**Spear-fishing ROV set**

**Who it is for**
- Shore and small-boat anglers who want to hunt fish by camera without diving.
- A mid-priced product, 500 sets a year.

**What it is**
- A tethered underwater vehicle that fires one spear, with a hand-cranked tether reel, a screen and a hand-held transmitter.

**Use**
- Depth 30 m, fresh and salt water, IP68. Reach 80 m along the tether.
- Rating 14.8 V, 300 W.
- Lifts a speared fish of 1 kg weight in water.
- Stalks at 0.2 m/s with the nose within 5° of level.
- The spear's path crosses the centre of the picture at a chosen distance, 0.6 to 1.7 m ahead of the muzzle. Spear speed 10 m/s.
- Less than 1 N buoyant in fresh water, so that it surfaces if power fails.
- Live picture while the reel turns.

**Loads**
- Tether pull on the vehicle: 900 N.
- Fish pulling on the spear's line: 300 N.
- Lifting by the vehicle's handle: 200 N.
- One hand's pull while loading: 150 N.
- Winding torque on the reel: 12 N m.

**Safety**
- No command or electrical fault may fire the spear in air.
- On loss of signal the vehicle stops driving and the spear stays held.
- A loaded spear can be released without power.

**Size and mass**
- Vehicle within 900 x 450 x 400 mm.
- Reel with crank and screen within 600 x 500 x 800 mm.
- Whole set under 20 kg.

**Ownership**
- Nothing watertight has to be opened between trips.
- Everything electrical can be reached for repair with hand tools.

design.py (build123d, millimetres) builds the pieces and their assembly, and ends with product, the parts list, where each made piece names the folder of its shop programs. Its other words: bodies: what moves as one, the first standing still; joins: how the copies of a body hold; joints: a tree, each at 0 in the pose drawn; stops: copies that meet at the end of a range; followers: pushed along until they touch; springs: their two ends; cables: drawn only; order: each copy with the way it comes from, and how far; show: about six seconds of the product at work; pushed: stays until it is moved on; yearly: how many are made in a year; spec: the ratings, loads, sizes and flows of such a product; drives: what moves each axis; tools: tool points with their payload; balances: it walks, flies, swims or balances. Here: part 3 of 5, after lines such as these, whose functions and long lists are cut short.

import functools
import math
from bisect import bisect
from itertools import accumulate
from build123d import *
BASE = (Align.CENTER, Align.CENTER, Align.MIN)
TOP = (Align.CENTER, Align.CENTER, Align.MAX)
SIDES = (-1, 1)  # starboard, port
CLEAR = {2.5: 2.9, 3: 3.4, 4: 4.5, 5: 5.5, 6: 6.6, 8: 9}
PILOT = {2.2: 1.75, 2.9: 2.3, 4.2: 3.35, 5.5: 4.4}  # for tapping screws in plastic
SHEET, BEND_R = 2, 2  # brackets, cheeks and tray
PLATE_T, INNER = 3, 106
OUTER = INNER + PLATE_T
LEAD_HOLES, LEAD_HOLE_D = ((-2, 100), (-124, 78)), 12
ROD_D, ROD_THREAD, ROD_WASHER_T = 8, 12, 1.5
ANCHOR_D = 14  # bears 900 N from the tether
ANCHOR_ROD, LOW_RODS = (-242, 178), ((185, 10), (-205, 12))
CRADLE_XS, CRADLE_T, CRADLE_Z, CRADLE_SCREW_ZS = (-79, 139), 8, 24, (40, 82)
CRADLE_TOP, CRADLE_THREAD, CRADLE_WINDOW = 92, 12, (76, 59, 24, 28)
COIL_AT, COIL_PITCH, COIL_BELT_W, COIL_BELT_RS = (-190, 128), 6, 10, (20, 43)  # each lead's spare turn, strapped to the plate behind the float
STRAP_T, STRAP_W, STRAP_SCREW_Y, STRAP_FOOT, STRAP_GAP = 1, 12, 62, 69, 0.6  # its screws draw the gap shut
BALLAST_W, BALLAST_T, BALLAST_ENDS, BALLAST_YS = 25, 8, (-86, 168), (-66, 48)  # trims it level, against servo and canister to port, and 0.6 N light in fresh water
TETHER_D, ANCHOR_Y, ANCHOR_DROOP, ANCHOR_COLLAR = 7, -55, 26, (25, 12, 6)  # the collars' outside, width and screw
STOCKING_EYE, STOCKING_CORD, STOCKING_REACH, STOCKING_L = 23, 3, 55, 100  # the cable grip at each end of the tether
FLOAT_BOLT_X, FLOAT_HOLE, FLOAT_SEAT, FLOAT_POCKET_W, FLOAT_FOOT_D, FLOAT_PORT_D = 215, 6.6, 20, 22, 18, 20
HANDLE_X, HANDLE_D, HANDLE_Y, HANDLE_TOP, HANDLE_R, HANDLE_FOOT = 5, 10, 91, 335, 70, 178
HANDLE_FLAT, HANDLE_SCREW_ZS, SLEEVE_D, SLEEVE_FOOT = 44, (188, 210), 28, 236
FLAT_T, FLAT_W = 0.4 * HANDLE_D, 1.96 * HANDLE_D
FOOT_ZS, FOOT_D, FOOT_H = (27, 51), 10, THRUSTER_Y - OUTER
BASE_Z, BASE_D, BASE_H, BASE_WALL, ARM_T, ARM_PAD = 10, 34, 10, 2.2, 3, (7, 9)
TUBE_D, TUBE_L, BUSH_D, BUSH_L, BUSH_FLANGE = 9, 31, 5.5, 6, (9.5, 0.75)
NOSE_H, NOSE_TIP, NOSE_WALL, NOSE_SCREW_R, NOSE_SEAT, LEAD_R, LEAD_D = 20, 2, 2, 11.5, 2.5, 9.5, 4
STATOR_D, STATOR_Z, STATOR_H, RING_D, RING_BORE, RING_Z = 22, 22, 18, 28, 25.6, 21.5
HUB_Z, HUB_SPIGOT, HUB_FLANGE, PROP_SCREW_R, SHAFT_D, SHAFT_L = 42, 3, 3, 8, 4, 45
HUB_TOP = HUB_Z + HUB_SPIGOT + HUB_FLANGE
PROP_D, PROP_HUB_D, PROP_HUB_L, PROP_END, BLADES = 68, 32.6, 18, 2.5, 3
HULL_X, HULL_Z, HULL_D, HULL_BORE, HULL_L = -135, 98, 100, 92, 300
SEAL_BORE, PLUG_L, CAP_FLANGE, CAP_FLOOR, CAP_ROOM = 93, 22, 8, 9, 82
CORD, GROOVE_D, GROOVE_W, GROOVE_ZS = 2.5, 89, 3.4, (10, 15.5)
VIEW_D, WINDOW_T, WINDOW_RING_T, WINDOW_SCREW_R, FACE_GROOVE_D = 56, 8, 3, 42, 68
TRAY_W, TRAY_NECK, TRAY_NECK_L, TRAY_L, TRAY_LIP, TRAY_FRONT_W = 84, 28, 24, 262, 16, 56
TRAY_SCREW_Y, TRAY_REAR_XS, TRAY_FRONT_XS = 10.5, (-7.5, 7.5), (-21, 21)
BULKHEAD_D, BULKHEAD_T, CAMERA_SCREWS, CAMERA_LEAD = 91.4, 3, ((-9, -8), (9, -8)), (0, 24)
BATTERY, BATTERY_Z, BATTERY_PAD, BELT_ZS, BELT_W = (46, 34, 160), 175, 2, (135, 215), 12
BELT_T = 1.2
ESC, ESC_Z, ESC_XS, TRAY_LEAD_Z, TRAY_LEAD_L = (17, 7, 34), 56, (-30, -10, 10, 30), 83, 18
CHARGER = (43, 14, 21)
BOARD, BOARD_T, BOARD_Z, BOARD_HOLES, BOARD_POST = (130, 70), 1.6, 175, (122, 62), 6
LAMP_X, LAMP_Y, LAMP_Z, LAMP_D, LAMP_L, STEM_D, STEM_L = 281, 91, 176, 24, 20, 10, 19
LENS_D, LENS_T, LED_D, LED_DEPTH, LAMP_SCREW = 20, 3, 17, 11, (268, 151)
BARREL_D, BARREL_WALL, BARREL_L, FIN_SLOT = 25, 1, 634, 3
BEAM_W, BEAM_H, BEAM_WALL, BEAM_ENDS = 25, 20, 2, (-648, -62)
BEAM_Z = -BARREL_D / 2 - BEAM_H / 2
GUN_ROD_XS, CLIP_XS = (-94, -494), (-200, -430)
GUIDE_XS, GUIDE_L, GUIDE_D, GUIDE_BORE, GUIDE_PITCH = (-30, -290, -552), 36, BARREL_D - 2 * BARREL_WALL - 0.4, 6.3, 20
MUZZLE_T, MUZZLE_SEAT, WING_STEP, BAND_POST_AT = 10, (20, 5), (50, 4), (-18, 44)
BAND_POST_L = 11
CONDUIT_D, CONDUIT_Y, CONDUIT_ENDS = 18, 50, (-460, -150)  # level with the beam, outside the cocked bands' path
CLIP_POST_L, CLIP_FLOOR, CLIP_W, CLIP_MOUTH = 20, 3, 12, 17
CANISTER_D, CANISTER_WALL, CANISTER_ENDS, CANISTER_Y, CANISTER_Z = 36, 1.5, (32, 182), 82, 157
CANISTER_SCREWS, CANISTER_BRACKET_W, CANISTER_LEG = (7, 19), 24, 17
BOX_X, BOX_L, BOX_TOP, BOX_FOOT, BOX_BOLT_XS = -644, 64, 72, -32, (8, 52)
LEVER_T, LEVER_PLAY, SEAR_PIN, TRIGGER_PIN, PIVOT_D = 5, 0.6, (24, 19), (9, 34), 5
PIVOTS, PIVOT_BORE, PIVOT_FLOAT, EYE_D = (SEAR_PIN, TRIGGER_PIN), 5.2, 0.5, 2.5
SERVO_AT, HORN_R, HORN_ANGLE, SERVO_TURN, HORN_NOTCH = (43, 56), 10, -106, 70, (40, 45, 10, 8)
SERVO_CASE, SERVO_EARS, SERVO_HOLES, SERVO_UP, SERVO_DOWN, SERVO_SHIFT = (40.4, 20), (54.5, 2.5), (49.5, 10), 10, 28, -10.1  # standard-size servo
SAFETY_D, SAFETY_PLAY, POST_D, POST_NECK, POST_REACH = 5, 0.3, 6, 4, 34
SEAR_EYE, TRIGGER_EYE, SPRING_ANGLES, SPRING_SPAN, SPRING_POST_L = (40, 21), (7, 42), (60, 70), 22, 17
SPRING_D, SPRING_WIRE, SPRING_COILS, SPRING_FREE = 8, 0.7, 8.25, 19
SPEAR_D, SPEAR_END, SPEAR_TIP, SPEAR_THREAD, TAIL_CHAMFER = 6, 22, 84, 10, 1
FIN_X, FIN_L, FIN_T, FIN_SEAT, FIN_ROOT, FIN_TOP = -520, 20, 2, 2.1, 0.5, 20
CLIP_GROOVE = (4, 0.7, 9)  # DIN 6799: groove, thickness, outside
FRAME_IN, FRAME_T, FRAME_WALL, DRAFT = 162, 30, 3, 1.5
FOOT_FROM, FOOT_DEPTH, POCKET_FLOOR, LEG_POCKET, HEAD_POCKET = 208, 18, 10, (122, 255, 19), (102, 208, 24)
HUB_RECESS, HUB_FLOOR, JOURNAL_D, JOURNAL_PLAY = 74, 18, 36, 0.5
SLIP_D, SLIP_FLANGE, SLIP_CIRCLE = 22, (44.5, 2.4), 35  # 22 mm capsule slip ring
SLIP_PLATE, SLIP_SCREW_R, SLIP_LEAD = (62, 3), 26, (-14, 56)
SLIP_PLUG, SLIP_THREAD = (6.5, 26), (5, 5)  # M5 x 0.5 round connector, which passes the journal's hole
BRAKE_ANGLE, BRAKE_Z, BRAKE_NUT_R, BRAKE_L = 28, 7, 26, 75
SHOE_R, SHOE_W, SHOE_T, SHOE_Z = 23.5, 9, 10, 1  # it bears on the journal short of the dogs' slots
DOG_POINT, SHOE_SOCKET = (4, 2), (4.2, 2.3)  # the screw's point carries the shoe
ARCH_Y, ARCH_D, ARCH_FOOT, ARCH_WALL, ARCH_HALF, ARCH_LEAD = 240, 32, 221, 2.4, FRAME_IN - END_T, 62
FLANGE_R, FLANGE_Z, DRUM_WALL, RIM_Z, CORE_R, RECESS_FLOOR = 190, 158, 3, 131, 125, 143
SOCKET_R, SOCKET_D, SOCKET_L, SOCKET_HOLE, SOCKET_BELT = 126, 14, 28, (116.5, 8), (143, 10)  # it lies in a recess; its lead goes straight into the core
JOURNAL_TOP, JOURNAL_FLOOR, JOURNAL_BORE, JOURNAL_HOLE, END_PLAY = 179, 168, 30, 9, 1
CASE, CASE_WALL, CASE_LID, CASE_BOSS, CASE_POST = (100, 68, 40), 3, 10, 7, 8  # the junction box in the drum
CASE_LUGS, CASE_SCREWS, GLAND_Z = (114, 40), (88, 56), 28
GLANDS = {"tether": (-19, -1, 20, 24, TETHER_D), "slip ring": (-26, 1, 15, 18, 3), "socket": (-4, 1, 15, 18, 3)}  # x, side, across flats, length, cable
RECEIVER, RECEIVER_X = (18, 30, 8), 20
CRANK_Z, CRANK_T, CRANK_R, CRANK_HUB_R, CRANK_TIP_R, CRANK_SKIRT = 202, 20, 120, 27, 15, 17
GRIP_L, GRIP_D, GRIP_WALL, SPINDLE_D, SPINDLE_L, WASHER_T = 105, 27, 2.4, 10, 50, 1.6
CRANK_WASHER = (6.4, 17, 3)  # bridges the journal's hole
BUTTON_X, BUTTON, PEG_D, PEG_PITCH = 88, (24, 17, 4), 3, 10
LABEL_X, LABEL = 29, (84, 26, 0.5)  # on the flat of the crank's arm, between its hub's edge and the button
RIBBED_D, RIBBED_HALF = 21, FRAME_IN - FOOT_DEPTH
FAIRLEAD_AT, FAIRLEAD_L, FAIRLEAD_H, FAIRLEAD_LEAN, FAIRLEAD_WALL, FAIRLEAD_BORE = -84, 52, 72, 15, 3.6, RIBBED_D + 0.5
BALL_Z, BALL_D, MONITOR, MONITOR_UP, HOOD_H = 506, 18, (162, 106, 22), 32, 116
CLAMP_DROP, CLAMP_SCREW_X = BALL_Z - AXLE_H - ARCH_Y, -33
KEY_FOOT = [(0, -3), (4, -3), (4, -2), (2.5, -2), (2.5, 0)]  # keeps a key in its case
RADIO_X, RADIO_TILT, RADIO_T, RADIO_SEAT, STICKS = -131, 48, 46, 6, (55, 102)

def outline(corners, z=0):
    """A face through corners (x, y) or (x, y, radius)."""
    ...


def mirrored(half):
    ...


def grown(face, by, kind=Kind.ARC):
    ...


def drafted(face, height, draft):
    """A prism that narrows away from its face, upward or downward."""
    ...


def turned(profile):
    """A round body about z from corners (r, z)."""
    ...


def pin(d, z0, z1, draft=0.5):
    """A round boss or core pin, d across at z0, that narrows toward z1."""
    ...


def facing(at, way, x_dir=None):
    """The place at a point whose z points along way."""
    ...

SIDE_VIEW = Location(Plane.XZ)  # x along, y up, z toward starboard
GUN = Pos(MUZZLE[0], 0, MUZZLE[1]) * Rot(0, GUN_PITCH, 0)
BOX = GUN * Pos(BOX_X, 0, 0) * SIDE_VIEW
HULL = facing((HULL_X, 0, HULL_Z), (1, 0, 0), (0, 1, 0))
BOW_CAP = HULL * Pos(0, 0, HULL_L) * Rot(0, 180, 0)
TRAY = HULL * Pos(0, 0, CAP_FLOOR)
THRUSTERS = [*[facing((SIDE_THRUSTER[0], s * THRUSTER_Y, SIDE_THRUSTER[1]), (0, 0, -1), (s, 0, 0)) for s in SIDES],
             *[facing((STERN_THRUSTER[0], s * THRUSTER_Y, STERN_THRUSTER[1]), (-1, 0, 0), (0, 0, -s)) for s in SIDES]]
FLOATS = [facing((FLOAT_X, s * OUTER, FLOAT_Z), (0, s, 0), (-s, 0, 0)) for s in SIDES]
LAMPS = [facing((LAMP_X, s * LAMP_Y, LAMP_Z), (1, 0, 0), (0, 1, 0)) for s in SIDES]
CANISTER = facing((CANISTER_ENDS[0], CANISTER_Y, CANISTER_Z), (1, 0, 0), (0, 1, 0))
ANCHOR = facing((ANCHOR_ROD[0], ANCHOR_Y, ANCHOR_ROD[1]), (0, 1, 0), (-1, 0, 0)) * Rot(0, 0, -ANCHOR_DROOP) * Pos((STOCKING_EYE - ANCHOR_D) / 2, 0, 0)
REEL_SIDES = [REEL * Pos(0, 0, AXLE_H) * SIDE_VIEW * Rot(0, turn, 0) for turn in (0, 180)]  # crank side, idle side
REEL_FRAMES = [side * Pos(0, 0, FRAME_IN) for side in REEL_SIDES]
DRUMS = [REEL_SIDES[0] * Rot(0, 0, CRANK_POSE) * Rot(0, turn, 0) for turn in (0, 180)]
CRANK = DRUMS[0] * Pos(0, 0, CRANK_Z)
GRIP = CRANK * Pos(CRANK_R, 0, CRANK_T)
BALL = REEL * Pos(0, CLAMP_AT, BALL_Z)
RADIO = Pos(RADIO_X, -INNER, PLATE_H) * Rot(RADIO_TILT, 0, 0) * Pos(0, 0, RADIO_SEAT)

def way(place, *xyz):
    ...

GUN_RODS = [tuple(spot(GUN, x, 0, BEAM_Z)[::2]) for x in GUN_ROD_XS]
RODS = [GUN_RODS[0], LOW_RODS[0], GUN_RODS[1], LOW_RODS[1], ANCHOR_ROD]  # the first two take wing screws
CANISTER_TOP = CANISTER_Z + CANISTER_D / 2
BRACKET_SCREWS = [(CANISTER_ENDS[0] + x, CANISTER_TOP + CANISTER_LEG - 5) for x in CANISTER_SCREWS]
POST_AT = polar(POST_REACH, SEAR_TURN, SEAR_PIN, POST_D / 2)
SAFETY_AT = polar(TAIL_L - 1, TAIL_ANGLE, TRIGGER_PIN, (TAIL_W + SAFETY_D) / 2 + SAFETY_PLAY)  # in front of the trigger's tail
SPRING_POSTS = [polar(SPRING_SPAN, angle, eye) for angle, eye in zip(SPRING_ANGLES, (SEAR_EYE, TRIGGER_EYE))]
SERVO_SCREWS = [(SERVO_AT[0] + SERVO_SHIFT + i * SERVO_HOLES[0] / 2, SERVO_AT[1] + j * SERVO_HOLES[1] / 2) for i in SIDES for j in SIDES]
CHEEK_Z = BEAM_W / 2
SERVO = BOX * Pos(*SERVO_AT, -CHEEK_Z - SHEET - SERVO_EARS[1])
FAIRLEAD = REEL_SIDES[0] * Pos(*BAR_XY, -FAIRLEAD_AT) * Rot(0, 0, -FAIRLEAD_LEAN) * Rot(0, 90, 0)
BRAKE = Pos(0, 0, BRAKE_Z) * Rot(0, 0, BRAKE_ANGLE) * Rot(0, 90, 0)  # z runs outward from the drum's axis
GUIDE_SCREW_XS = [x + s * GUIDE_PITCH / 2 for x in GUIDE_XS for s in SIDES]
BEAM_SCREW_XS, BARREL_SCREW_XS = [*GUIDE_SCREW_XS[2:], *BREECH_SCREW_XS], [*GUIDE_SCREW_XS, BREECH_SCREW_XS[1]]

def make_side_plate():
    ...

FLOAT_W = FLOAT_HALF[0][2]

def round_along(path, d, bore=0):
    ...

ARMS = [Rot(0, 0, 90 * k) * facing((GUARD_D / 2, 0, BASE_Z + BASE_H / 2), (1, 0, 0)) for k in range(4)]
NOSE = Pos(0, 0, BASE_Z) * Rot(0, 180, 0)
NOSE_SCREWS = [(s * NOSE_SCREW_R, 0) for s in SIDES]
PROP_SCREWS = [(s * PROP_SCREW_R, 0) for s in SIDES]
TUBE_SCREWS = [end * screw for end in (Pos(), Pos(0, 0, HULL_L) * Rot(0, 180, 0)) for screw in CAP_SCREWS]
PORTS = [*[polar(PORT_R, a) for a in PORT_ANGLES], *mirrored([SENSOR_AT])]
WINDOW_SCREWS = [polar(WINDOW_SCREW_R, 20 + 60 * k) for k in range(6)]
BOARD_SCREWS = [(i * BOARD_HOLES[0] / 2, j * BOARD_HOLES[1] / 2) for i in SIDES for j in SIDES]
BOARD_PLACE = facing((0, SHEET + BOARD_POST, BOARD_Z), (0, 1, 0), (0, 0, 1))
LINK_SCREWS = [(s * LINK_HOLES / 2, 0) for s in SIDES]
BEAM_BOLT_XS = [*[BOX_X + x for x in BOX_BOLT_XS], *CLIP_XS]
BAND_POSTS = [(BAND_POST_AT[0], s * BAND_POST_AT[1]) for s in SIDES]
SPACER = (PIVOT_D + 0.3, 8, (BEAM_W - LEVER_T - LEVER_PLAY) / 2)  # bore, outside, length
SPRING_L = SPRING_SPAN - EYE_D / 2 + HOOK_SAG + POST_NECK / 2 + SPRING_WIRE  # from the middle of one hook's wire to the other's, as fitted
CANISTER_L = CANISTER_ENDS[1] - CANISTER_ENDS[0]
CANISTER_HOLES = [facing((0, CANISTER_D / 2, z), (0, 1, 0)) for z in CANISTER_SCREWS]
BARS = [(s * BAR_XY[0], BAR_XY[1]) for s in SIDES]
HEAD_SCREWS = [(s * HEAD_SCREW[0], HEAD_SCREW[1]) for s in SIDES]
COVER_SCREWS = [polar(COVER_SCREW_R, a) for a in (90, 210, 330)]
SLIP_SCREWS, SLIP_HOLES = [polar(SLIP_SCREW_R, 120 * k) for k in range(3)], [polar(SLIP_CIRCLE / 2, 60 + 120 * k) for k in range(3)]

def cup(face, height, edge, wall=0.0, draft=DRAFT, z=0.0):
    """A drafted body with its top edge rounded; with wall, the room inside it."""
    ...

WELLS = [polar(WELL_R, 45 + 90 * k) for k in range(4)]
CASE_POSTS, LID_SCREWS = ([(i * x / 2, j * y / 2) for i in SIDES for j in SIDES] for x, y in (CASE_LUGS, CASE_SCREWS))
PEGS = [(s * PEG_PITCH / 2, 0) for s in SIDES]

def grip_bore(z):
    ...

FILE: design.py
def make_crank_grip():
    with BuildPart() as grip:
        add(pin(grip_bore(GRIP_L) + 2 * GRIP_WALL, GRIP_L, 0, 1))
        chamfer(grip.faces().sort_by(Axis.Z)[0].edges(), 1)
        add(pin(grip_bore(GRIP_L), GRIP_L, FRAME_WALL, 1), mode=Mode.SUBTRACT)
        add(pin(SPINDLE_D + 6.2, 1, SPINDLE_L - 0.6))
        add(pin(SPINDLE_D + 1.1, 0, SPINDLE_L), mode=Mode.SUBTRACT)
    return grip.part


def make_grip_cap():  # its ribs as they lie in the grip
    ribs = [p for z in (-11, -7, -3) for r in [grip_bore(GRIP_L + z) / 2] for p in ((r - 1.2, z - 1.2), (r, z - 0.6), (r, z), (r - 1.2, z))]
    return turned([(0, 0), (9.9, 0), (9.9, -13), (11.3, -13), *ribs, (11.7, 0), (15, 0), (15, 4, 2), (0, 4)])


def make_crank_button():
    (length, width, high), wall = BUTTON, 1.6
    face = outline([(i * length / 2, j * width / 2, 3.5) for i, j in ((-1, -1), (1, -1), (1, 1), (-1, 1))])
    with BuildPart() as button:
        add(cup(face, high, 1.5, draft=5))
        add(drafted(grown(face, -wall), high - wall, 5), mode=Mode.SUBTRACT)
        with Locations(*PEGS):
            add(pin(PEG_D - 0.2, high - 1, -FRAME_WALL, 0))
    return button.part


def fairlead_bores():
    return [facing((0, 0, 0), (s, 0, 0)) * pin(FAIRLEAD_BORE, 0, FAIRLEAD_L, -0.6) for s in SIDES]


def make_fairlead():
    """The tether runs through its eye along z; the crossbar lies along x."""
    half, hub = FAIRLEAD_L / 2, FAIRLEAD_BORE / 2 + 3.3
    frame = outline([(-half, 0), (half, 0), (half, FAIRLEAD_H, 9), (-half, FAIRLEAD_H, 9)])
    eye = outline([(x * (half - FAIRLEAD_WALL), y, 5.5) for x, y in ((-1, hub - 0.5), (1, hub - 0.5), (1, FAIRLEAD_H - FAIRLEAD_WALL), (-1, FAIRLEAD_H - FAIRLEAD_WALL))])
    with BuildPart() as guide:
        add([drafted(frame, s * 16, 1) for s in SIDES])
        extrude(Plane.YZ * outline([(-1, -hub + 2), (22, -15, 12), (FAIRLEAD_H + 1, -6), (FAIRLEAD_H + 1, 6), (22, 15, 12), (-1, hub - 2)]), amount=FAIRLEAD_L, both=True, mode=Mode.INTERSECT)
        add([drafted(Pos(0, 0, s * 16) * grown(eye, 0.28), -s * 16, 1) for s in SIDES], mode=Mode.SUBTRACT)
        for s in SIDES:  # cored out beside the hub
            add(drafted(outline([(x * (half - FAIRLEAD_WALL), y) for x, y in ((-1, -3), (1, -3), (1, hub + 6), (-1, hub + 6))], s * 16), -s * 14.5, 1), mode=Mode.SUBTRACT)
        span = outline([(x * (half - 0.3), y) for x, y in ((-1, -20), (1, -20), (1, 20), (-1, 20))])
        add(Cylinder(hub, FAIRLEAD_L, rotation=(0, 90, 0), mode=Mode.PRIVATE) & (drafted(span, 16, 1) + drafted(span, -16, 1)))
        add(fairlead_bores(), mode=Mode.SUBTRACT)
    return guide.part


def make_brake_screw():
    with BuildPart() as screw:
        Cylinder(3, BRAKE_L, align=BASE)
        Cylinder(DOG_POINT[0] / 2, DOG_POINT[1], align=TOP)
        with Locations((0, 0, BRAKE_L)):
            Cylinder(9.5, 16, align=BASE)
            with PolarLocations(10, 12):
                Cylinder(1.4, 16, align=BASE, mode=Mode.SUBTRACT)
    return screw.part


SHOE_BACK = facing((SHOE_R, 0, BRAKE_Z - SHOE_Z), (1, 0, 0))


def make_brake_shoe(drilled=True):
    r, deep = SHOE_SOCKET[0] / 2, SHOE_SOCKET[1]
    with BuildPart() as shoe:
        with BuildSketch():
            Rectangle(SHOE_R, SHOE_W, align=(Align.MIN, Align.CENTER))
            Circle(JOURNAL_D / 2 + 0.1, mode=Mode.SUBTRACT)
        extrude(amount=SHOE_T)
        if drilled:
            with Locations(SHOE_BACK):
                add(turned([(0, 0), (r, 0), (r, -deep), (0, -deep - 0.6 * r)]), mode=Mode.SUBTRACT)
    return shoe.part


def make_slip_ring_plate():
    """It spans the journal's bore, which is wider than the slip ring's hole circle."""
    with BuildPart() as plate:
        add(make_ring(SLIP_D + 0.4, *SLIP_PLATE))
        for d, places in ((CLEAR[3], SLIP_SCREWS), (3, SLIP_HOLES)):
            with Locations(*places):
                Hole(d / 2)
    return plate.part


def make_slip_ring():
    r, (flange, t) = SLIP_D / 2, SLIP_FLANGE
    with BuildPart() as stator:
        add(turned([(3.05, -12), (r, -12), (r, 0), (flange / 2, 0), (flange / 2, t), (r, t), (r, 11), (0, 11), (0, 4), (3.05, 4)]))
        with Locations(*SLIP_HOLES):
            Hole(CLEAR[3] / 2)
    return stator.part


SLIP_END = JOURNAL_FLOOR - FRAME_IN - HUB_FLOOR - SLIP_PLATE[1] - 6.5  # the rotor's shoulder, inside the drum


def make_slip_ring_rotor():
    d, length = SLIP_THREAD
    return turned([(0, SLIP_END - length), (d / 2, SLIP_END - length), (d / 2, SLIP_END), (3, SLIP_END), (3, 3.9), (0, 3.9)])


def make_slip_ring_plug():
    (d, length), (thread_d, deep) = SLIP_PLUG, SLIP_THREAD
    return turned([(0, -length), (2, -length), (d / 2, 8 - length), (d / 2, 0), (thread_d / 2, 0), (thread_d / 2, -deep - 1), (0, -deep - 1)])


def make_junction_box():
    with BuildPart() as box:
        with BuildSketch():
            RectangleRounded(*CASE[:2], 6)
        extrude(amount=CASE[2])
        with BuildSketch(Plane.XY.offset(CASE_WALL)):
            RectangleRounded(CASE[0] - 2 * CASE_WALL, CASE[1] - 2 * CASE_WALL, 3)
            with Locations(*LID_SCREWS):
                RectangleRounded(9, 9, 2, mode=Mode.SUBTRACT)
        extrude(amount=CASE[2], mode=Mode.SUBTRACT)
        with BuildSketch():  # lugs
            with GridLocations(0, CASE_LUGS[1], 1, 2):
                SlotCenterToCenter(CASE_LUGS[0], 12)
            with Locations(*CASE_POSTS):
                Circle(CLEAR[3] / 2, mode=Mode.SUBTRACT)
        extrude(amount=CASE_WALL)
        with Locations(*[(*xy, CASE_WALL) for xy in LINK_SCREWS]):
            Cylinder(3.2, CASE_BOSS, align=BASE)
        with Locations(*[(*xy, CASE_WALL + CASE_BOSS) for xy in LINK_SCREWS], *[(*xy, CASE[2]) for xy in LID_SCREWS]):
            Cylinder(PILOT[2.9] / 2, 8.6, align=TOP, mode=Mode.SUBTRACT)
        for x, side, flats, length, d in GLANDS.values():
            with Locations(facing((x, side * CASE[1] / 2, GLAND_Z), (0, side, 0), (1, 0, 0))):
                add(hexagon(flats, 0.7 * length))
                Cylinder(0.4 * flats, length, align=BASE)
                with Locations((0, 0, -CASE_WALL)):
                    Cylinder(d / 2, length + CASE_WALL, align=BASE, mode=Mode.SUBTRACT)
    return box.part


def make_junction_box_lid():
    with BuildPart() as lid:
        with BuildSketch():
            RectangleRounded(*CASE[:2], 6)
        extrude(amount=CASE_LID)
        with BuildSketch():
            RectangleRounded(CASE[0] - 2 * CASE_WALL, CASE[1] - 2 * CASE_WALL, 3)
            with Locations(*LID_SCREWS):
                RectangleRounded(9, 9, 2, mode=Mode.SUBTRACT)
        extrude(amount=CASE_LID - CASE_WALL, mode=Mode.SUBTRACT)
        with Locations(*[(*xy, CASE_LID) for xy in LID_SCREWS]):
            CounterBoreHole(CLEAR[3] / 2, 3.2, CASE_LID - 2)
    return lid.part


def make_socket():
    r = SOCKET_D / 2
    return turned([(0, 0), (3, 0), (4.5, 7), (r, 8), (r, SOCKET_L - 5), (r - 1, SOCKET_L - 5), (r - 1, SOCKET_L), (5, SOCKET_L), (5, SOCKET_L + 6), (0, SOCKET_L + 6)])


def make_socket_cap():
    r = SOCKET_D / 2
    with BuildPart() as cap:
        add(turned([(5, 0), (r, 0), (r, 7), (r - 2, 8), (r - 2, 9), (r - 1, 10), (r - 1, 12), (r - 2, 13), (0, 13), (0, 6.5), (5, 6.5)]))
        with PolarLocations(r + 0.4, 12):
            Cylinder(0.9, 14, mode=Mode.SUBTRACT)
    return cap.part


def make_socket_belt():
    r = SOCKET_D / 2
    with BuildPart() as belt:
        with BuildSketch():
            held = outline(mirrored([(r, -r - DRUM_WALL), (r, r, r - 0.1)]))
            add(grown(held, BELT_T))
            add(held, mode=Mode.SUBTRACT)
        extrude(amount=SOCKET_BELT[1] / 2, both=True)
    return belt.part


# ======== Monitor: about the centre of its ball
def make_monitor_clamp(upper=True):
    """Two jaws, hooked together in front; a thumb screw behind draws them shut."""
    drop, r = CLAMP_DROP, ARCH_D / 2
    with BuildPart() as jaw:
        with BuildSketch(Plane.XZ):
            with Locations((0, -drop)):
                Circle(r + 7)
                with Locations((-28, 13) if upper else (-24, -5)):
                    RectangleRounded(36 if upper else 30, 8, 3)
                with Locations((r + 7, 0)):
                    Circle(6)
                Circle(r, mode=Mode.SUBTRACT)
                Rectangle(8 * r, 4 * r, align=(Align.CENTER, Align.MIN if upper else Align.MAX), mode=Mode.INTERSECT)
                Rectangle(4 * r, 2, align=(Align.MAX, Align.CENTER), mode=Mode.SUBTRACT)
        extrude(amount=10, both=True)
        with Locations((CLAMP_SCREW_X, 0, -drop)):
            Cylinder((CLEAR[5] if upper else 5) / 2, 4 * r, mode=Mode.SUBTRACT)
        if upper:
            add(turned([(0, 0), (4, 0), (4, -13), (8, -15), (8, r + 2 - drop), (0, r + 2 - drop)]))
            Sphere(BALL_D / 2)
    return jaw.part


def make_monitor_clamp_screw():
    with BuildPart() as screw:
        add(turned([(0, -26), (2, -26), (2.5, -25.5), (2.5, 0), (5, 0), (5, 4), (0, 4)]))
        extrude(SIDE_VIEW * outline([(-5, 3), (5, 3), (14, 25, 3), (-14, 25, 3)]), amount=4, both=True)
    return screw.part


def make_monitor_socket():
    with BuildPart() as socket:
        add(turned([(0, -4), (12, -4), (12, MONITOR_UP - 12), (16, MONITOR_UP - 10), (16, MONITOR_UP - 6), (3.175, MONITOR_UP - 6), (3.175, MONITOR_UP), (0, MONITOR_UP)]))  # 1/4-20 stud
        Sphere(BALL_D / 2, mode=Mode.SUBTRACT)
    return socket.part


MONITOR_TOP = MONITOR_UP + MONITOR[2]
MONITOR_RIM, MONITOR_FACE = 3.5, MONITOR_TOP - 1
MONITOR_KEYS = [(-2 + 18 * k, 11 - MONITOR[1] / 2, MONITOR_FACE) for k in range(4)]


def make_monitor():
    length, width, high = MONITOR
    with BuildPart() as monitor:
        with Locations((0, 0, MONITOR_UP)):
            Box(length, width, high, align=BASE)
        fillet(monitor.edges().filter_by(Axis.Z), 4)
        with Locations((0, 0, MONITOR_UP)):
            Box(length - 50, width - 30, 6, align=TOP)
        with Locations((0, 0, MONITOR_UP - 6)):
            Cylinder(3.175, 8, align=BASE, mode=Mode.SUBTRACT)
        with BuildSketch(Plane.XY.offset(MONITOR_FACE)):
            RectangleRounded(length - 2 * MONITOR_RIM, width - 2 * MONITOR_RIM, 2)
        extrude(amount=MONITOR_TOP - MONITOR_FACE, mode=Mode.SUBTRACT)
        with Locations((0, 6, MONITOR_FACE)):  # screen
            Box(112, 66, 1.5, align=TOP, mode=Mode.SUBTRACT)
        with Locations(*MONITOR_KEYS):
            add(turned([*KEY_FOOT, (0, 0)]), mode=Mode.SUBTRACT)
    return monitor.part


def make_monitor_band():
    with BuildPart() as band:
        with BuildSketch(Plane.XY.offset(MONITOR_UP + 8)):
            RectangleRounded(MONITOR[0] + 2, MONITOR[1] + 2, 5)
            RectangleRounded(*MONITOR[:2], 4, mode=Mode.SUBTRACT)
        extrude(amount=9)
    return band.part


def make_monitor_hood():
    x, y = MONITOR[0] / 2, MONITOR[1] / 2
    with BuildPart() as hood:
        with Locations((0, y + 4, MONITOR_TOP)):  # the lid, standing open
            Box(2 * x, 10, HOOD_H, align=BASE)
            with Locations((0, -5, 8)):
                Box(2 * x - 14, 8, HOOD_H - 16, align=BASE, mode=Mode.SUBTRACT)
        for s in SIDES:  # side flaps
            with BuildSketch(Plane.YZ.offset(s * (x - 2))):
                with BuildLine():
                    Polyline((6 - y, MONITOR_TOP), (y, MONITOR_TOP), (y, MONITOR_TOP + HOOD_H - 3), (-6, MONITOR_TOP + HOOD_H))
                    ThreePointArc((-6, MONITOR_TOP + HOOD_H), (-33, MONITOR_TOP + 72), (12 - y, MONITOR_TOP + 16))
                    Line((12 - y, MONITOR_TOP + 16), (6 - y, MONITOR_TOP))
                make_face()
                with Locations((-8, MONITOR_TOP), (30, MONITOR_TOP)):  # finger notches
                    RectangleRounded(12, 6, 2, mode=Mode.SUBTRACT)
            extrude(amount=1, both=True)
            with Locations((s * (x - 2.5), y - 2, MONITOR_TOP + 5)):  # the flap's hinge
                Cylinder(2.2, HOOD_H - 12, align=BASE)
            with Locations(facing((s * (x - 1), 26 - y, MONITOR_TOP + 5), (s, 0, 0))):  # the stud that holds it folded
                Cylinder(2, 1, align=BASE)
        with Locations(*[(40 * k, y - 2, MONITOR_TOP + 3.5) for k in (-1, 0, 1)]):  # the lid's hinge
            Cylinder(3, 36, rotation=(0, 90, 0))
    return hood.part


# ======== Transmitter: its face on z = 0, y up the face
RADIO_OUTLINE = mirrored([(76, 0, 18), (90, 72, 60), (90, 160, 26), (42, 166, 8), (32, 188, 9)])
RADIO_STICKS = [(s * STICKS[0], STICKS[1], 0) for s in SIDES]
KEY_X, KEY_Y, KEY_PITCH, KEY_WELL, STICK_WELL, RADIO_SEAM_Z = 45, 25.5, 13.5, 1, 3, -22
RADIO_KEYS = [(s * KEY_X, KEY_Y + KEY_PITCH * k, -KEY_WELL) for s in SIDES for k in (-1, 0, 1)]
RADIO_KNOBS = [(s * 11, 148, 0) for s in SIDES]
RADIO_DISPLAY, RADIO_DISPLAY_Y, RADIO_BAIL, RADIO_NECK = (70, 38), 25, (55, 159, -40), (168, -30)
RADIO_TOGGLES = [Pos(s * 64, 137, -14) * Rot(0, 0, -s * 32) * facing((0, 24, 0), (0, 1, 0)) for s in SIDES]


def make_radio():
    along = Vector(way(RADIO, 0, 1, 0)).cross(Vector(way(GUN, 1, 0, 0))).normalized()
    gap = abs((GUN.position - RADIO.position).dot(along))
    hump = (gap - BARREL_D / 2 - 30) / abs(along.dot(Vector(way(RADIO, 0, 0, 1))))
    with BuildPart() as radio:
        extrude(outline(RADIO_OUTLINE), amount=-RADIO_T)
        chamfer(radio.faces().sort_by(Axis.Z)[-1].edges(), 4)
        extrude(Plane.YZ * outline([(-1, -20), (26, -RADIO_T - 1), (-1, -RADIO_T - 1)]), amount=100, both=True, mode=Mode.SUBTRACT)
        with Locations((0, *RADIO_NECK)):  # the bail passes behind the aerial's housing
            Box(100, 30, RADIO_T, align=(Align.CENTER, Align.MIN, Align.MAX), mode=Mode.SUBTRACT)
        with Locations(Pos(0, 80, -hump) * Rot(90, 0, 0)):
            Cylinder(30, 80)
        with Locations(*RADIO_STICKS):
            add(turned([(0, 0), (27 + STICK_WELL, 0), (27, -STICK_WELL), (27, -STICK_WELL - 12), (0, -STICK_WELL - 12)]), mode=Mode.SUBTRACT)
        with Locations((0, RADIO_DISPLAY_Y, 0)):
            Box(*RADIO_DISPLAY, 2, align=TOP, mode=Mode.SUBTRACT)
        for d, places in ((9, RADIO_TOGGLES), (4, [facing((s * RADIO_BAIL[0], *RADIO_BAIL[1:]), (0, 1, 0)) for s in SIDES])):
            with Locations(*places):
                Cylinder(d / 2, 10, align=BASE, mode=Mode.SUBTRACT)
        seam = mirrored([(24, 51), (30, 55), (62, 55), (84, 74)][::-1])
        extrude(outline(seam + [(x, y + 1.5) for x, y in seam[::-1]]), amount=-0.8, mode=Mode.SUBTRACT)
        with Locations(*RADIO_KEYS, *RADIO_KNOBS):
            add(turned([*KEY_FOOT, (0, 0)]), mode=Mode.SUBTRACT)
        with BuildSketch():
            with Locations(*[(s * KEY_X, KEY_Y) for s in SIDES]):
                RectangleRounded(15, 3 * KEY_PITCH + 3, 3)
            with Locations((0, 75)):  # the power switch slides in this
                RectangleRounded(34, 10, 2)
            with Locations(*[(s * 65, 16 + 6 * k) for s in SIDES for k in range(6)]):  # grip grooves under the palms
                SlotOverall(16, 2)
        extrude(amount=-KEY_WELL, mode=Mode.SUBTRACT)
        with BuildSketch(Plane.XY.offset(RADIO_SEAM_Z)):  # seam between the case's halves
            add(outline(RADIO_OUTLINE))
            add(grown(outline(RADIO_OUTLINE), -0.8), mode=Mode.SUBTRACT)
        extrude(amount=1, mode=Mode.SUBTRACT)
        with Locations(facing((82, 56, RADIO_SEAM_Z - 7), (1, 0, 0))):  # charging jack
            Cylinder(4, 10, align=BASE, mode=Mode.SUBTRACT)
        with Locations((-4, 75, -KEY_WELL)):  # power switch
            Box(14, 6, 4, align=BASE)
        with Locations((0, 83, 0)):  # eye for a neck strap
            Torus(3.5, 1, rotation=(90, 0, 0))
        with Locations(*[(s * 58, 2.5, -1) for s in SIDES]):  # feet
            Box(14, 10, 4)
    return radio.part


def make_radio_gimbal():
    with BuildPart() as gimbal:
        add(turned([(0, -12), (27, -12), (27, 0), (24, 0), (19, -4), (0, -4)]))
        with Locations((0, 0, -4)):
            Box(34, 18, 5, align=TOP, mode=Mode.SUBTRACT)
            Cylinder(5, 30, rotation=(0, 90, 0))
        add(turned([(0, -9), (2, -9), (2, 10), (4.5, 11), (4.5, 24), (0, 24)]))
    return gimbal.part


def make_radio_panel(corners):
    with BuildPart() as panel:
        extrude(outline(corners), amount=1)
    return panel.part


def make_aerial_cover():
    with BuildPart() as cover:
        add(make_radio_panel(mirrored([(22, -5, 4), (22, 5, 4)])))
        with Locations(*[(s * 16, 0, 1) for s in SIDES]):
            add(turned([(0, 0), (2, 0), (1.5, 0.6), (0, 0.6)]))
    return cover.part


def make_radio_switch():
    return turned([(0, 0), (4.5, 0), (4.5, 2), (3, 2), (3, 7), (1.3, 7), (2, 22), (0, 22)])


def make_radio_lamp():
    return turned([(0, 0), (5, 0), (5, 4, 3), (0, 4)])


def make_radio_bail():
    with BuildLine(Plane.XY) as path:
        FilletPolyline(*[(s * RADIO_BAIL[0], y) for s in SIDES for y in (0, 28)[::-s]], radius=7)
    return round_along(path.wire(), 4)


# ======== Standard parts
def make_ring(bore, d, high):
    with BuildPart() as ring:
        Cylinder(d / 2, high, align=BASE)
        if bore:
            Hole(bore / 2)
    return ring.part


def hexagon(flats, high, z=0):
    with BuildPart() as prism:
        with BuildSketch(Plane.XY.offset(z)):
            RegularPolygon(flats / 2, 6, major_radius=False)
        extrude(amount=high)
    return prism.part


def make_screw(d, length, head, key):
    with BuildPart() as screw:
        add(turned([(0, -length), (0.38 * d, -length), (d / 2, 0.12 * d - length), (d / 2, 0), *head, (0, head[-1][1])]))
        add(hexagon(key, head[-1][1], 0.42 * head[-1][1]), mode=Mode.SUBTRACT)
    return screw.part


@functools.cache
def make_cap_screw(d, length):  # ISO 4762
    r = {3: 2.75, 4: 3.5, 5: 4.25, 6: 5}[d]
    return make_screw(d, length, [(r, 0), (r, 0.9 * d), (0.9 * r, d)], {3: 2.5, 4: 3, 5: 4, 6: 5}[d])


@functools.cache
def make_button_screw(d, length):  # ISO 7380
    return make_screw(d, length, [(0.95 * d, 0), (0.95 * d, 0.08 * d), (0.86 * d, 0.22 * d), (0.66 * d, 0.42 * d), (0.39 * d, 0.55 * d)], 0.63 * d)


@functools.cache
def make_tapping_screw(d, length):
    with BuildPart() as screw:
        add(turned([(0, -length), (0.1 * d, -length), (d / 2, 0.8 * d - length), (d / 2, 0), (0.95 * d, 0), (0.95 * d, 0.48 * d), (0.62 * d, 0.83 * d), (0, 0.83 * d)]))
        with Locations(*[Pos(0, 0, 0.83 * d) * Rot(0, 0, a) for a in (0, 90)]):
            Box(d, 0.2 * d, 0.45 * d, align=TOP, mode=Mode.SUBTRACT)
    return screw.part


def make_set_screw(d, length):  # ISO 4026
    return turned([(0, -length), (0.38 * d, -length), (d / 2, 0.12 * d - length), (d / 2, 0), (0, 0)]) - hexagon(d / 2, length, -0.39 * length)


def make_shoulder_screw(d, shoulder, thread, length):
    return turned([(0, -shoulder - length), (thread / 2, -shoulder - length), (thread / 2, -shoulder), (d / 2, -shoulder), (d / 2, 0), (0.8 * d, 0), (0.8 * d, 0.6 * d), (0, 0.6 * d)]) - hexagon(d / 2, d, 0.2 * d)


def make_wing_screw():  # DIN 316 M4 x 12
    with BuildPart() as screw:
        add(turned([(0, -12), (1.5, -12), (2, -11.5), (2, 0), (4.5, 0), (3.5, 5), (0, 5)]))
        extrude(Plane.XZ * outline(mirrored([(3, 0.5), (12, 5, 2.5), (10, 12, 2), (2, 5)])), amount=0.9, both=True)
    return screw.part


def make_nut(d, flats, high, collar=0):
    with BuildPart() as nut:
        add(hexagon(flats, high))
        if collar:
            Cylinder(0.46 * flats, high + collar, align=BASE)
        Hole(d / 2)
    return nut.part


def make_insert():  # M4 x 6
    return turned([(2, -6), (2.5, -6), (2.5, 0), (2, 0)])


def make_grommet():
    r, behind = LEAD_HOLE_D / 2 - 0.1, -PLATE_T - 0.1
    with BuildPart() as bushing:
        add(turned([(0, -9), (r - 0.5, -9), (r + 0.45, behind - 0.6), (r + 0.45, behind), (r, behind), (r, 0), (r + 2, 0), (r + 2, 0.6), (r - 1, 1.6), (0, 1.6)]))
        Cylinder(r - 1.2, 20, mode=Mode.SUBTRACT)
        with Locations((0, 0, -0.8)), PolarLocations(r, 6):  # slots between its fingers
            Box(5, 1.6, 9, align=TOP, mode=Mode.SUBTRACT)
    return bushing.part


def make_key(d, high):
    return turned([*KEY_FOOT, (d / 2, 0), (d / 2 - 0.5, high, 1.5), (0, high)])

def make_o_ring(mean, cord):
    with BuildPart() as ring:
        Torus(mean / 2, cord / 2)
    return ring.part


def make_e_clip():
    groove, thick, outside = CLIP_GROOVE
    with BuildPart() as clip:
        add(make_ring(groove, outside, thick))
        Box(outside, 0.82 * groove, 3 * thick, align=(Align.MIN, Align.CENTER, Align.CENTER), mode=Mode.SUBTRACT)
    return clip.part


# ======== Where each copy lies
def on_plates(places, y=OUTER, x_dir=(1, 0, 0)):
    """Places on both side plates, starboard first, with z outward."""
    return [facing((x, s * y, z), (0, s, 0), x_dir) for s in SIDES for x, z in places]


def flipped(places):
    return [place * Rot(180, 0, 0) for place in places]


def at(places, spots, z=0):
    return [place * Pos(*xy[:2], z) for place in places for xy in spots]


def up(places, z):
    return [place * Pos(0, 0, z) for place in places]


FLOAT_BOLTS = [(s * FLOAT_BOLT_X, 0) for s in SIDES]
HANDLE = Pos(HANDLE_X, 0, 0) * Rot(0, 0, 90)
HANDLE_SCREWS = [(HANDLE_X, z) for z in HANDLE_SCREW_ZS]
COLLAR_Z = BASE_Z - BUSH_FLANGE[1] - 6.15
GUN_COLLARS = [facing((x, s * BEAM_W / 2, z), (0, s, 0), (0, 0, -1)) for x, z in GUN_RODS for s in SIDES]
PORT_PLACES = flipped(at([HULL], PORTS, -CAP_FLANGE))
TETHER_PORT, SWITCH_PORT, VALVE_PORT, THRUSTER_PORTS, LAMP_PORT, SERVO_PORT, SENSOR_PORT, PRESSURE_PORT = 0, 1, 2, (3, 6, 4, 5), 7, 8, 9, 10
ALONG_GUN = [GUN * facing((x, 0, 0), (1, 0, 0), (0, 1, 0)) for x in (*[x - GUIDE_L / 2 for x in GUIDE_XS], -BARREL_L, SPEAR_END)]
CLIP_POSTS = [GUN * facing((x, BEAM_W / 2, BEAM_Z), (0, 1, 0), (1, 0, 0)) for x in CLIP_XS]
ANCHOR_COLLARS = [facing((ANCHOR_ROD[0], ANCHOR_Y + s * STOCKING_CORD, ANCHOR_ROD[1]), (0, s, 0), (0, 0, 1)) for s in SIDES]
MUZZLE_BLOCK = GUN * Pos(0, 0, MUZZLE_SEAT[1] - MUZZLE_T - BARREL_D / 2)
BEAM_BOLTS = [(x - BOX_X, BEAM_Z) for x in BEAM_BOLT_XS]
CHEEK_OUT = CHEEK_Z + SHEET
JUNCTION = DRUMS[0] * Pos(0, 0, FLANGE_Z - DRUM_WALL - CASE_POST) * Rot(180, 0, 0)
LINK_BOARD_PLACE = JUNCTION * Pos(0, 0, CASE_WALL + CASE_BOSS)
DRUM_ANCHOR = DRUMS[0] * Pos(*WELLS[2]) * Rot(0, 0, math.degrees(math.atan2(CORE_R - WELLS[2][1], -WELLS[2][0]))) * Pos(1.9, 0, 0)  # it points at the core's notch
SOCKET = DRUMS[0] * facing((SOCKET_R, 0, RECESS_FLOOR + SOCKET_D / 2), (1, 0, 0), (0, 1, 0))
SLIP_RING = REEL_FRAMES[1] * Pos(0, 0, HUB_FLOOR + SLIP_PLATE[1])
FAIRLEAD_TRAVEL = [s * (RIBBED_HALF - FAIRLEAD_L / 2) + FAIRLEAD_AT for s in SIDES]
BULKHEAD = TRAY * Pos(0, 0, TRAY_L)

AT = {
    "Side plate": [Pos(0, y, 0) * SIDE_VIEW for y in (-INNER, OUTER)],
    "Grommet": on_plates(LEAD_HOLES),
    "Coil belt": [facing((COIL_AT[0], s * INNER, COIL_AT[1]), (s, 0, 0), (0, 0, 1)) * Rot(180, 0, 0) for s in SIDES],
    "Aim rod": [facing((x, 0, z), (0, 1, 0)) for x, z in RODS[:1]],
    "Line rod": [facing((x, 0, z), (0, 1, 0)) for x, z in RODS[1:2]],
    "Tie rod": [facing((x, 0, z), (0, 1, 0)) for x, z in RODS[2:-1]],
    "Anchor rod": [facing((x, 0, z), (0, 1, 0), (1, 0, 0)) for x, z in RODS[-1:]],
    "Wing screw": on_plates(RODS[:1], x_dir=(0, 0, 1)) + on_plates(RODS[1:2]),
    "Frame screw": on_plates([*RODS[2:], *[(x, z) for x in CRADLE_XS for z in CRADLE_SCREW_ZS]]),
    "Rod washer": flipped(on_plates(RODS[:1], INNER)),
    "Gun collar": GUN_COLLARS,
    "Gun collar screw": [c * facing((ROD_D / 2 + 4, 0, 4), (1, 0, 0)) for c in GUN_COLLARS],
    "Cradle": [facing((x - CRADLE_T / 2, 0, 0), (1, 0, 0), (0, 1, 0)) for x in CRADLE_XS],
    "Hull strap": [HULL * Pos(0, 0, x - HULL_X) for x in CRADLE_XS],
    "Strap screw": [Pos(x, s * STRAP_SCREW_Y, CRADLE_TOP + STRAP_GAP + STRAP_T) for x in CRADLE_XS for s in SIDES],
    "Ballast bar": [Pos(0, y, CRADLE_Z - BALLAST_T) for y in BALLAST_YS],
    "Ballast screw": flipped([Pos(x, y, CRADLE_Z - BALLAST_T) for y in BALLAST_YS for x in CRADLE_XS]),
    "Float": FLOATS,
    "Float foam": FLOATS,
    "Float plug": up(FLOATS, FLOAT_W),
    "Float washer": at(FLOATS, FLOAT_BOLTS, FLOAT_SEAT) + flipped(at(FLOATS, FLOAT_BOLTS, -PLATE_T)),
    "Float bolt": at(FLOATS, FLOAT_BOLTS, FLOAT_SEAT + 1),
    "Float nut": flipped(at(FLOATS, FLOAT_BOLTS, -PLATE_T - 1)),
    "Handle": [HANDLE],
    "Handle sleeve": [HANDLE],
    "Handle ring": [facing((HANDLE_X, -4, HANDLE_TOP), (0, 1, 0))],
    "Handle spacer": on_plates(HANDLE_SCREWS, HANDLE_Y + FLAT_T / 2),
    "Handle screw": on_plates(HANDLE_SCREWS),
    "Handle nut": flipped(on_plates(HANDLE_SCREWS, HANDLE_Y - FLAT_T / 2)),
    "Lamp bracket": [Pos(0, -INNER, 0)],
    "Port lamp bracket": [Pos(0, INNER, 0)],
    "Lamp bracket screw": on_plates([LAMP_SCREW]),
    "Lamp bracket nut": flipped(on_plates([LAMP_SCREW], INNER - SHEET)),
    "Lamp body": LAMPS,
    "Lamp LED": up(LAMPS, LAMP_L - LED_DEPTH),
    "Lamp potting": up(LAMPS, -STEM_L),
    "Lamp lens": up(LAMPS, LAMP_L - LENS_T - 1),
    "Lamp nut": flipped(up(LAMPS, -SHEET)),
    "Tether grip": [ANCHOR, DRUM_ANCHOR],
    "Anchor collar": ANCHOR_COLLARS,
    "Anchor collar screw": [c * facing((ANCHOR_D / 2 + 6, 0, ANCHOR_COLLAR[1] / 2), (1, 0, 0)) for c in ANCHOR_COLLARS],
    "Guard": THRUSTERS,
    "Guard insert": [t * facing((0, FOOT_H, z), (0, 1, 0)) for t in THRUSTERS for z in FOOT_ZS],
    "Thruster screw": [t * facing((0, FOOT_H + PLATE_T, z), (0, 1, 0)) for t in THRUSTERS for z in FOOT_ZS],
    "Stator base": up(THRUSTERS, BASE_Z),
    "Arm screw": [t * arm for t in THRUSTERS for arm in ARMS],
    "Nose cone": [t * NOSE for t in THRUSTERS],
    "Nose screw": at([t * NOSE for t in THRUSTERS], NOSE_SCREWS, NOSE_SEAT),
    "Stator": up(THRUSTERS, STATOR_Z),
    "Bush": [t * end for t in THRUSTERS for end in (Pos(0, 0, BASE_Z + TUBE_L), NOSE)],
    "Magnet ring": up(THRUSTERS, RING_Z),
    "Rotor hub": up(THRUSTERS, HUB_Z),
    "Rotor shaft": up(THRUSTERS, HUB_TOP - SHAFT_L),
    "Shaft collar": up(THRUSTERS, COLLAR_Z),
    "Shaft collar screw": [t * facing((SHAFT_D / 2 + 3, 0, COLLAR_Z + 3), (1, 0, 0)) for t in THRUSTERS],
    "Propeller": up(THRUSTERS[::2], HUB_TOP),
    "Left propeller": up(THRUSTERS[1::2], HUB_TOP),
    "Propeller screw": at(THRUSTERS, PROP_SCREWS, HUB_TOP + PROP_END),
    "Hull tube": [HULL],
    "Rear cap": [HULL],
    "Front cap": [BOW_CAP],
    "Cap seal": [cap * Pos(0, 0, z + GROOVE_W / 2) for cap in (HULL, BOW_CAP) for z in GROOVE_ZS],
    "Cap screw": [HULL * screw for screw in TUBE_SCREWS],
    "Window seal": up([BOW_CAP], 0.3 * CORD - CAP_FLANGE),
    "Window": up([BOW_CAP], -CAP_FLANGE - WINDOW_T),
    "Window ring": up([BOW_CAP], -CAP_FLANGE - WINDOW_T - WINDOW_RING_T),
    "Window screw": flipped(at([BOW_CAP], WINDOW_SCREWS, -CAP_FLANGE - WINDOW_T - WINDOW_RING_T)),
    "Penetrator": [PORT_PLACES[k] for k in THRUSTER_PORTS],
    "Tether penetrator": [PORT_PLACES[TETHER_PORT]],
    "Lamp penetrator": [PORT_PLACES[LAMP_PORT]],
    "Servo penetrator": [PORT_PLACES[SERVO_PORT]],
    "Main switch": [PORT_PLACES[SWITCH_PORT]],
    "Relief valve": [PORT_PLACES[VALVE_PORT]],
    "Depth sensor": [PORT_PLACES[SENSOR_PORT]],
    "Pressure switch": [PORT_PLACES[PRESSURE_PORT]],
    "Port seal": up(PORT_PLACES, 0.45),
    "Tray": [TRAY],
    "Tray screw": at([TRAY], [(x, TRAY_SCREW_Y) for x in TRAY_REAR_XS], SHEET),
    "Bulkhead": [BULKHEAD],
    "Bulkhead screw": at([BULKHEAD], [(x, TRAY_SCREW_Y) for x in TRAY_FRONT_XS], BULKHEAD_T),
    "Bulkhead nut": flipped(at([BULKHEAD], [(x, TRAY_SCREW_Y) for x in TRAY_FRONT_XS], -SHEET)),
    "Camera": up([BULKHEAD], BULKHEAD_T),
    "Camera screw": flipped(at([BULKHEAD], CAMERA_SCREWS)),
    "Battery pad": [TRAY * Pos(0, -BATTERY_PAD / 2, BATTERY_Z)],
    "Battery": [TRAY * Pos(0, -BATTERY_PAD - BATTERY[1] / 2, BATTERY_Z)],
    "Battery belt": [TRAY * Pos(0, 0, z) for z in BELT_ZS],
    "Speed controller": [TRAY * Pos(x, -ESC[1] / 2, ESC_Z) for x in ESC_XS],
    "Charger": [TRAY * Pos(0, SHEET + CHARGER[1] / 2, ESC_Z)],
    "Control board": [TRAY * BOARD_PLACE],
    "Board spacer": at([TRAY * BOARD_PLACE], BOARD_SCREWS, -BOARD_POST),
    "Board screw": at([TRAY * BOARD_PLACE], BOARD_SCREWS, BOARD_T),
    "Board nut": flipped(at([TRAY * BOARD_PLACE], BOARD_SCREWS, -BOARD_POST - SHEET)),
    "Hull tie": [HULL * Pos(0, 0, -14 - HULL_X)],
    "Barrel": [GUN],
    "Beam": up([GUN], BEAM_Z),
    "Spear guide": ALONG_GUN[:3],
    "Breech plug": ALONG_GUN[3:4],
    "Beam screw": flipped([GUN * Pos(x, 0, -BARREL_D / 2 - BEAM_WALL) for x in BEAM_SCREW_XS]),
    "Muzzle block": [MUZZLE_BLOCK],
    "Muzzle screw": flipped([MUZZLE_BLOCK * Pos(x, 0, 0) for x in GUIDE_SCREW_XS[:2]]),
    "Band post": at([MUZZLE_BLOCK], BAND_POSTS),
    "Band post screw": flipped(at([MUZZLE_BLOCK], BAND_POSTS, -BAND_POST_L)),
    "Spear": [GUN],
    "Fin": [GUN * Pos(FIN_X, FIN_T / 2, 0) * SIDE_VIEW],
    "Spear head": ALONG_GUN[4:],
    "Cheek": up([BOX], CHEEK_Z),
    "Servo cheek": up([BOX], -CHEEK_OUT),
    "Beam sleeve": at([BOX], BEAM_BOLTS, BEAM_WALL - CHEEK_Z),
    "Beam bolt": at([BOX], BEAM_BOLTS[:2], CHEEK_OUT) + at([BOX], BEAM_BOLTS[2:], CHEEK_Z),
    "Beam nut": flipped(at([BOX], BEAM_BOLTS[:2], -CHEEK_OUT)),
    "Sear": up([BOX], -LEVER_T / 2),
    "Trigger": at([BOX], [TRIGGER_PIN], -LEVER_T / 2),
    "Pivot pin": at([BOX], PIVOTS, CHEEK_OUT),
    "Pivot clip": flipped(at([BOX], PIVOTS, -CHEEK_OUT - PIVOT_FLOAT - 0.02)),
    "Lever spacer": [BOX * Pos(*xy, z) for xy in PIVOTS for z in (-LEVER_T / 2 - 0.1 - SPACER[2], LEVER_T / 2 + 0.1)],
    "Stop post": at([BOX], [POST_AT], -CHEEK_Z),
    "Spring post": flipped(at([BOX], SPRING_POSTS, CHEEK_Z)),
    "Post screw": at([BOX], [POST_AT, *SPRING_POSTS], CHEEK_OUT) + flipped(at([BOX], [POST_AT], -CHEEK_OUT)),
    "Lever spring": [BOX * Pos(*post) * Rot(0, 0, angle) * facing(((POST_NECK + SPRING_WIRE) / 2 - SPRING_L, 0, 0), (1, 0, 0), (0, 0, 1)) for post, angle in zip(SPRING_POSTS, SPRING_ANGLES)],
    "Servo": [SERVO],
    "Servo horn": [SERVO * Rot(0, 0, HORN_ANGLE)],
    "Servo screw": flipped(at([BOX], SERVO_SCREWS, -CHEEK_OUT - SERVO_EARS[1])),
    "Servo nut": at([BOX], SERVO_SCREWS, -CHEEK_Z),
    "Safety pin": at([BOX], [SAFETY_AT], -CHEEK_OUT),
    "Conduit": [GUN * facing((CONDUIT_ENDS[0], CONDUIT_Y, BEAM_Z), (1, 0, 0))],
    "Clip post": CLIP_POSTS,
    "Conduit clip": up(CLIP_POSTS, CLIP_POST_L),
    "Clip screw": up(CLIP_POSTS, CLIP_POST_L + CLIP_FLOOR),
    "Canister": [CANISTER],
    "Canister plug": [CANISTER],
    "Canister mouth": up([CANISTER], CANISTER_L),
    "Canister bracket": [facing((CANISTER_ENDS[0] + sum(CANISTER_SCREWS) / 2, INNER, CANISTER_TOP), (-1, 0, 0), (0, -1, 0))],
    "Canister screw": up([CANISTER * hole for hole in CANISTER_HOLES], SHEET),
    "Canister bracket screw": on_plates(BRACKET_SCREWS)[2:],
    "Canister bracket nut": flipped(on_plates(BRACKET_SCREWS, INNER - SHEET)[2:]),
    "Reel frame": REEL_FRAMES,
    "Hub cover": up(REEL_FRAMES, FRAME_T),
    "Cover screw": flipped(at(REEL_FRAMES, COVER_SCREWS, HUB_FLOOR - FRAME_WALL)),
    "Handle end": [frame * Rot(0, 180, 0) for frame in REEL_FRAMES],
    "Handle shell": [side * Rot(0, 90, 0) for side in REEL_SIDES],
    "Head screw": at(REEL_FRAMES, HEAD_SCREWS, FRAME_WALL),
    "Crossbar": at(REEL_SIDES[:1], BARS),
    "Crossbar screw": at(REEL_FRAMES, BARS, POCKET_FLOOR),
    "Crossbar sleeve": at(REEL_SIDES[:1], BARS[1:], 0.25 - RIBBED_HALF),
    "Fairlead": [FAIRLEAD],
    "Brake nut": up([REEL_FRAMES[0] * BRAKE], BRAKE_NUT_R),
    "Brake shoe": [REEL_FRAMES[0] * Rot(0, 0, BRAKE_ANGLE) * Pos(0, 0, SHOE_Z)],
    "Brake screw": up([REEL_FRAMES[0] * BRAKE], SHOE_R),
    "Drum half": DRUMS,
    "Drum screw": at(DRUMS[1:], WELLS, DRUM_WALL),
    "Drum nut": at(DRUMS[:1], WELLS, DRUM_WALL),
    "Tether coil": DRUMS[:1],
    "Charging socket": [SOCKET],
    "Socket cap": up([SOCKET], SOCKET_L),
    "Socket belt": up([SOCKET], SOCKET_BELT[0] - SOCKET_R),
    "Junction box": [JUNCTION],
    "Junction box lid": up([JUNCTION], CASE[2]),
    "Junction box screw": at([JUNCTION], CASE_POSTS, CASE_WALL),
    "Lid screw": at([JUNCTION], LID_SCREWS, CASE[2] + 2),
    "Link board": [LINK_BOARD_PLACE],
    "Link board screw": at([LINK_BOARD_PLACE], LINK_SCREWS, BOARD_T),
    "Receiver": [LINK_BOARD_PLACE * Pos(RECEIVER_X, 0, BOARD_T + RECEIVER[2] / 2)],
    "Slip ring": [SLIP_RING],
    "Slip ring rotor": [SLIP_RING],
    "Slip ring plug": up([SLIP_RING], SLIP_END),
    "Slip ring sleeve": up(DRUMS[1:], JOURNAL_FLOOR - 5.5),  # drives the rotor and gives way to the journal's play
    "Slip ring plate": up([SLIP_RING], -SLIP_PLATE[1]),
    "Slip plate screw": at([SLIP_RING], SLIP_SCREWS),
    "Slip ring screw": at([SLIP_RING], SLIP_HOLES, SLIP_FLANGE[1]),
    "Crank": [CRANK],
    "Crank washer": flipped(up(DRUMS[:1], JOURNAL_FLOOR - DRUM_WALL)),
    "Crank screw": flipped(up(DRUMS[:1], JOURNAL_FLOOR - DRUM_WALL - CRANK_WASHER[2])),
    "Crank button": [CRANK * Pos(BUTTON_X, 0, CRANK_T)],
    "Crank label": [CRANK * Pos(LABEL_X, 0, CRANK_T + LABEL[2] / 2)],
    "Spindle washer": [GRIP, *flipped(up([GRIP], -FRAME_WALL))],
    "Crank grip": up([GRIP], WASHER_T + 0.3),
    "Grip cap": up([GRIP], WASHER_T + 0.3 + GRIP_L),
    "Grip spindle": up([GRIP], WASHER_T + SPINDLE_L),
    "Spindle nut": flipped(up([GRIP], -FRAME_WALL - WASHER_T)),
    "Monitor clamp": [BALL],
    "Monitor clamp jaw": [BALL],
    "Monitor clamp screw": [BALL * Pos(CLAMP_SCREW_X, 0, 17 - CLAMP_DROP)],
    "Monitor socket": [BALL],
    "Monitor": [BALL],
    "Monitor band": [BALL],
    "Monitor hood": [BALL],
    "Monitor key": at([BALL], MONITOR_KEYS, MONITOR_FACE),
    "Transmitter": [RADIO],
    "Transmitter gimbal": at([RADIO], RADIO_STICKS, -STICK_WELL),
    "Transmitter display": [RADIO * Pos(0, RADIO_DISPLAY_Y, -1.25)],
    "Transmitter key": at([RADIO], RADIO_KEYS, -KEY_WELL),
    "Transmitter lamp": at([RADIO], [(s * 69, 147) for s in SIDES], 1),
    "Transmitter knob": at([RADIO], RADIO_KNOBS),
    "Transmitter panel": [RADIO * Pos(0, 112, 0)],
    "Transmitter trim plate": [RADIO * Pos(s * 56, 146, 0) * Rot(0, 0, -s * 6) for s in SIDES],
    "Transmitter aerial cover": [RADIO * Pos(0, 177, 0)],
    "Transmitter switch": [RADIO * toggle for toggle in RADIO_TOGGLES] + at([RADIO], [(s * 56, 146) for s in SIDES], 1),
    "Transmitter bail": [RADIO * Pos(0, *RADIO_BAIL[1:])],
}


def copies(piece, name):
    return [place * piece for place in AT[name]]


if __name__ == "__main__":
    assembly = Compound(children=[
        *copies(make_side_plate(), "Side plate"),  # Side plate
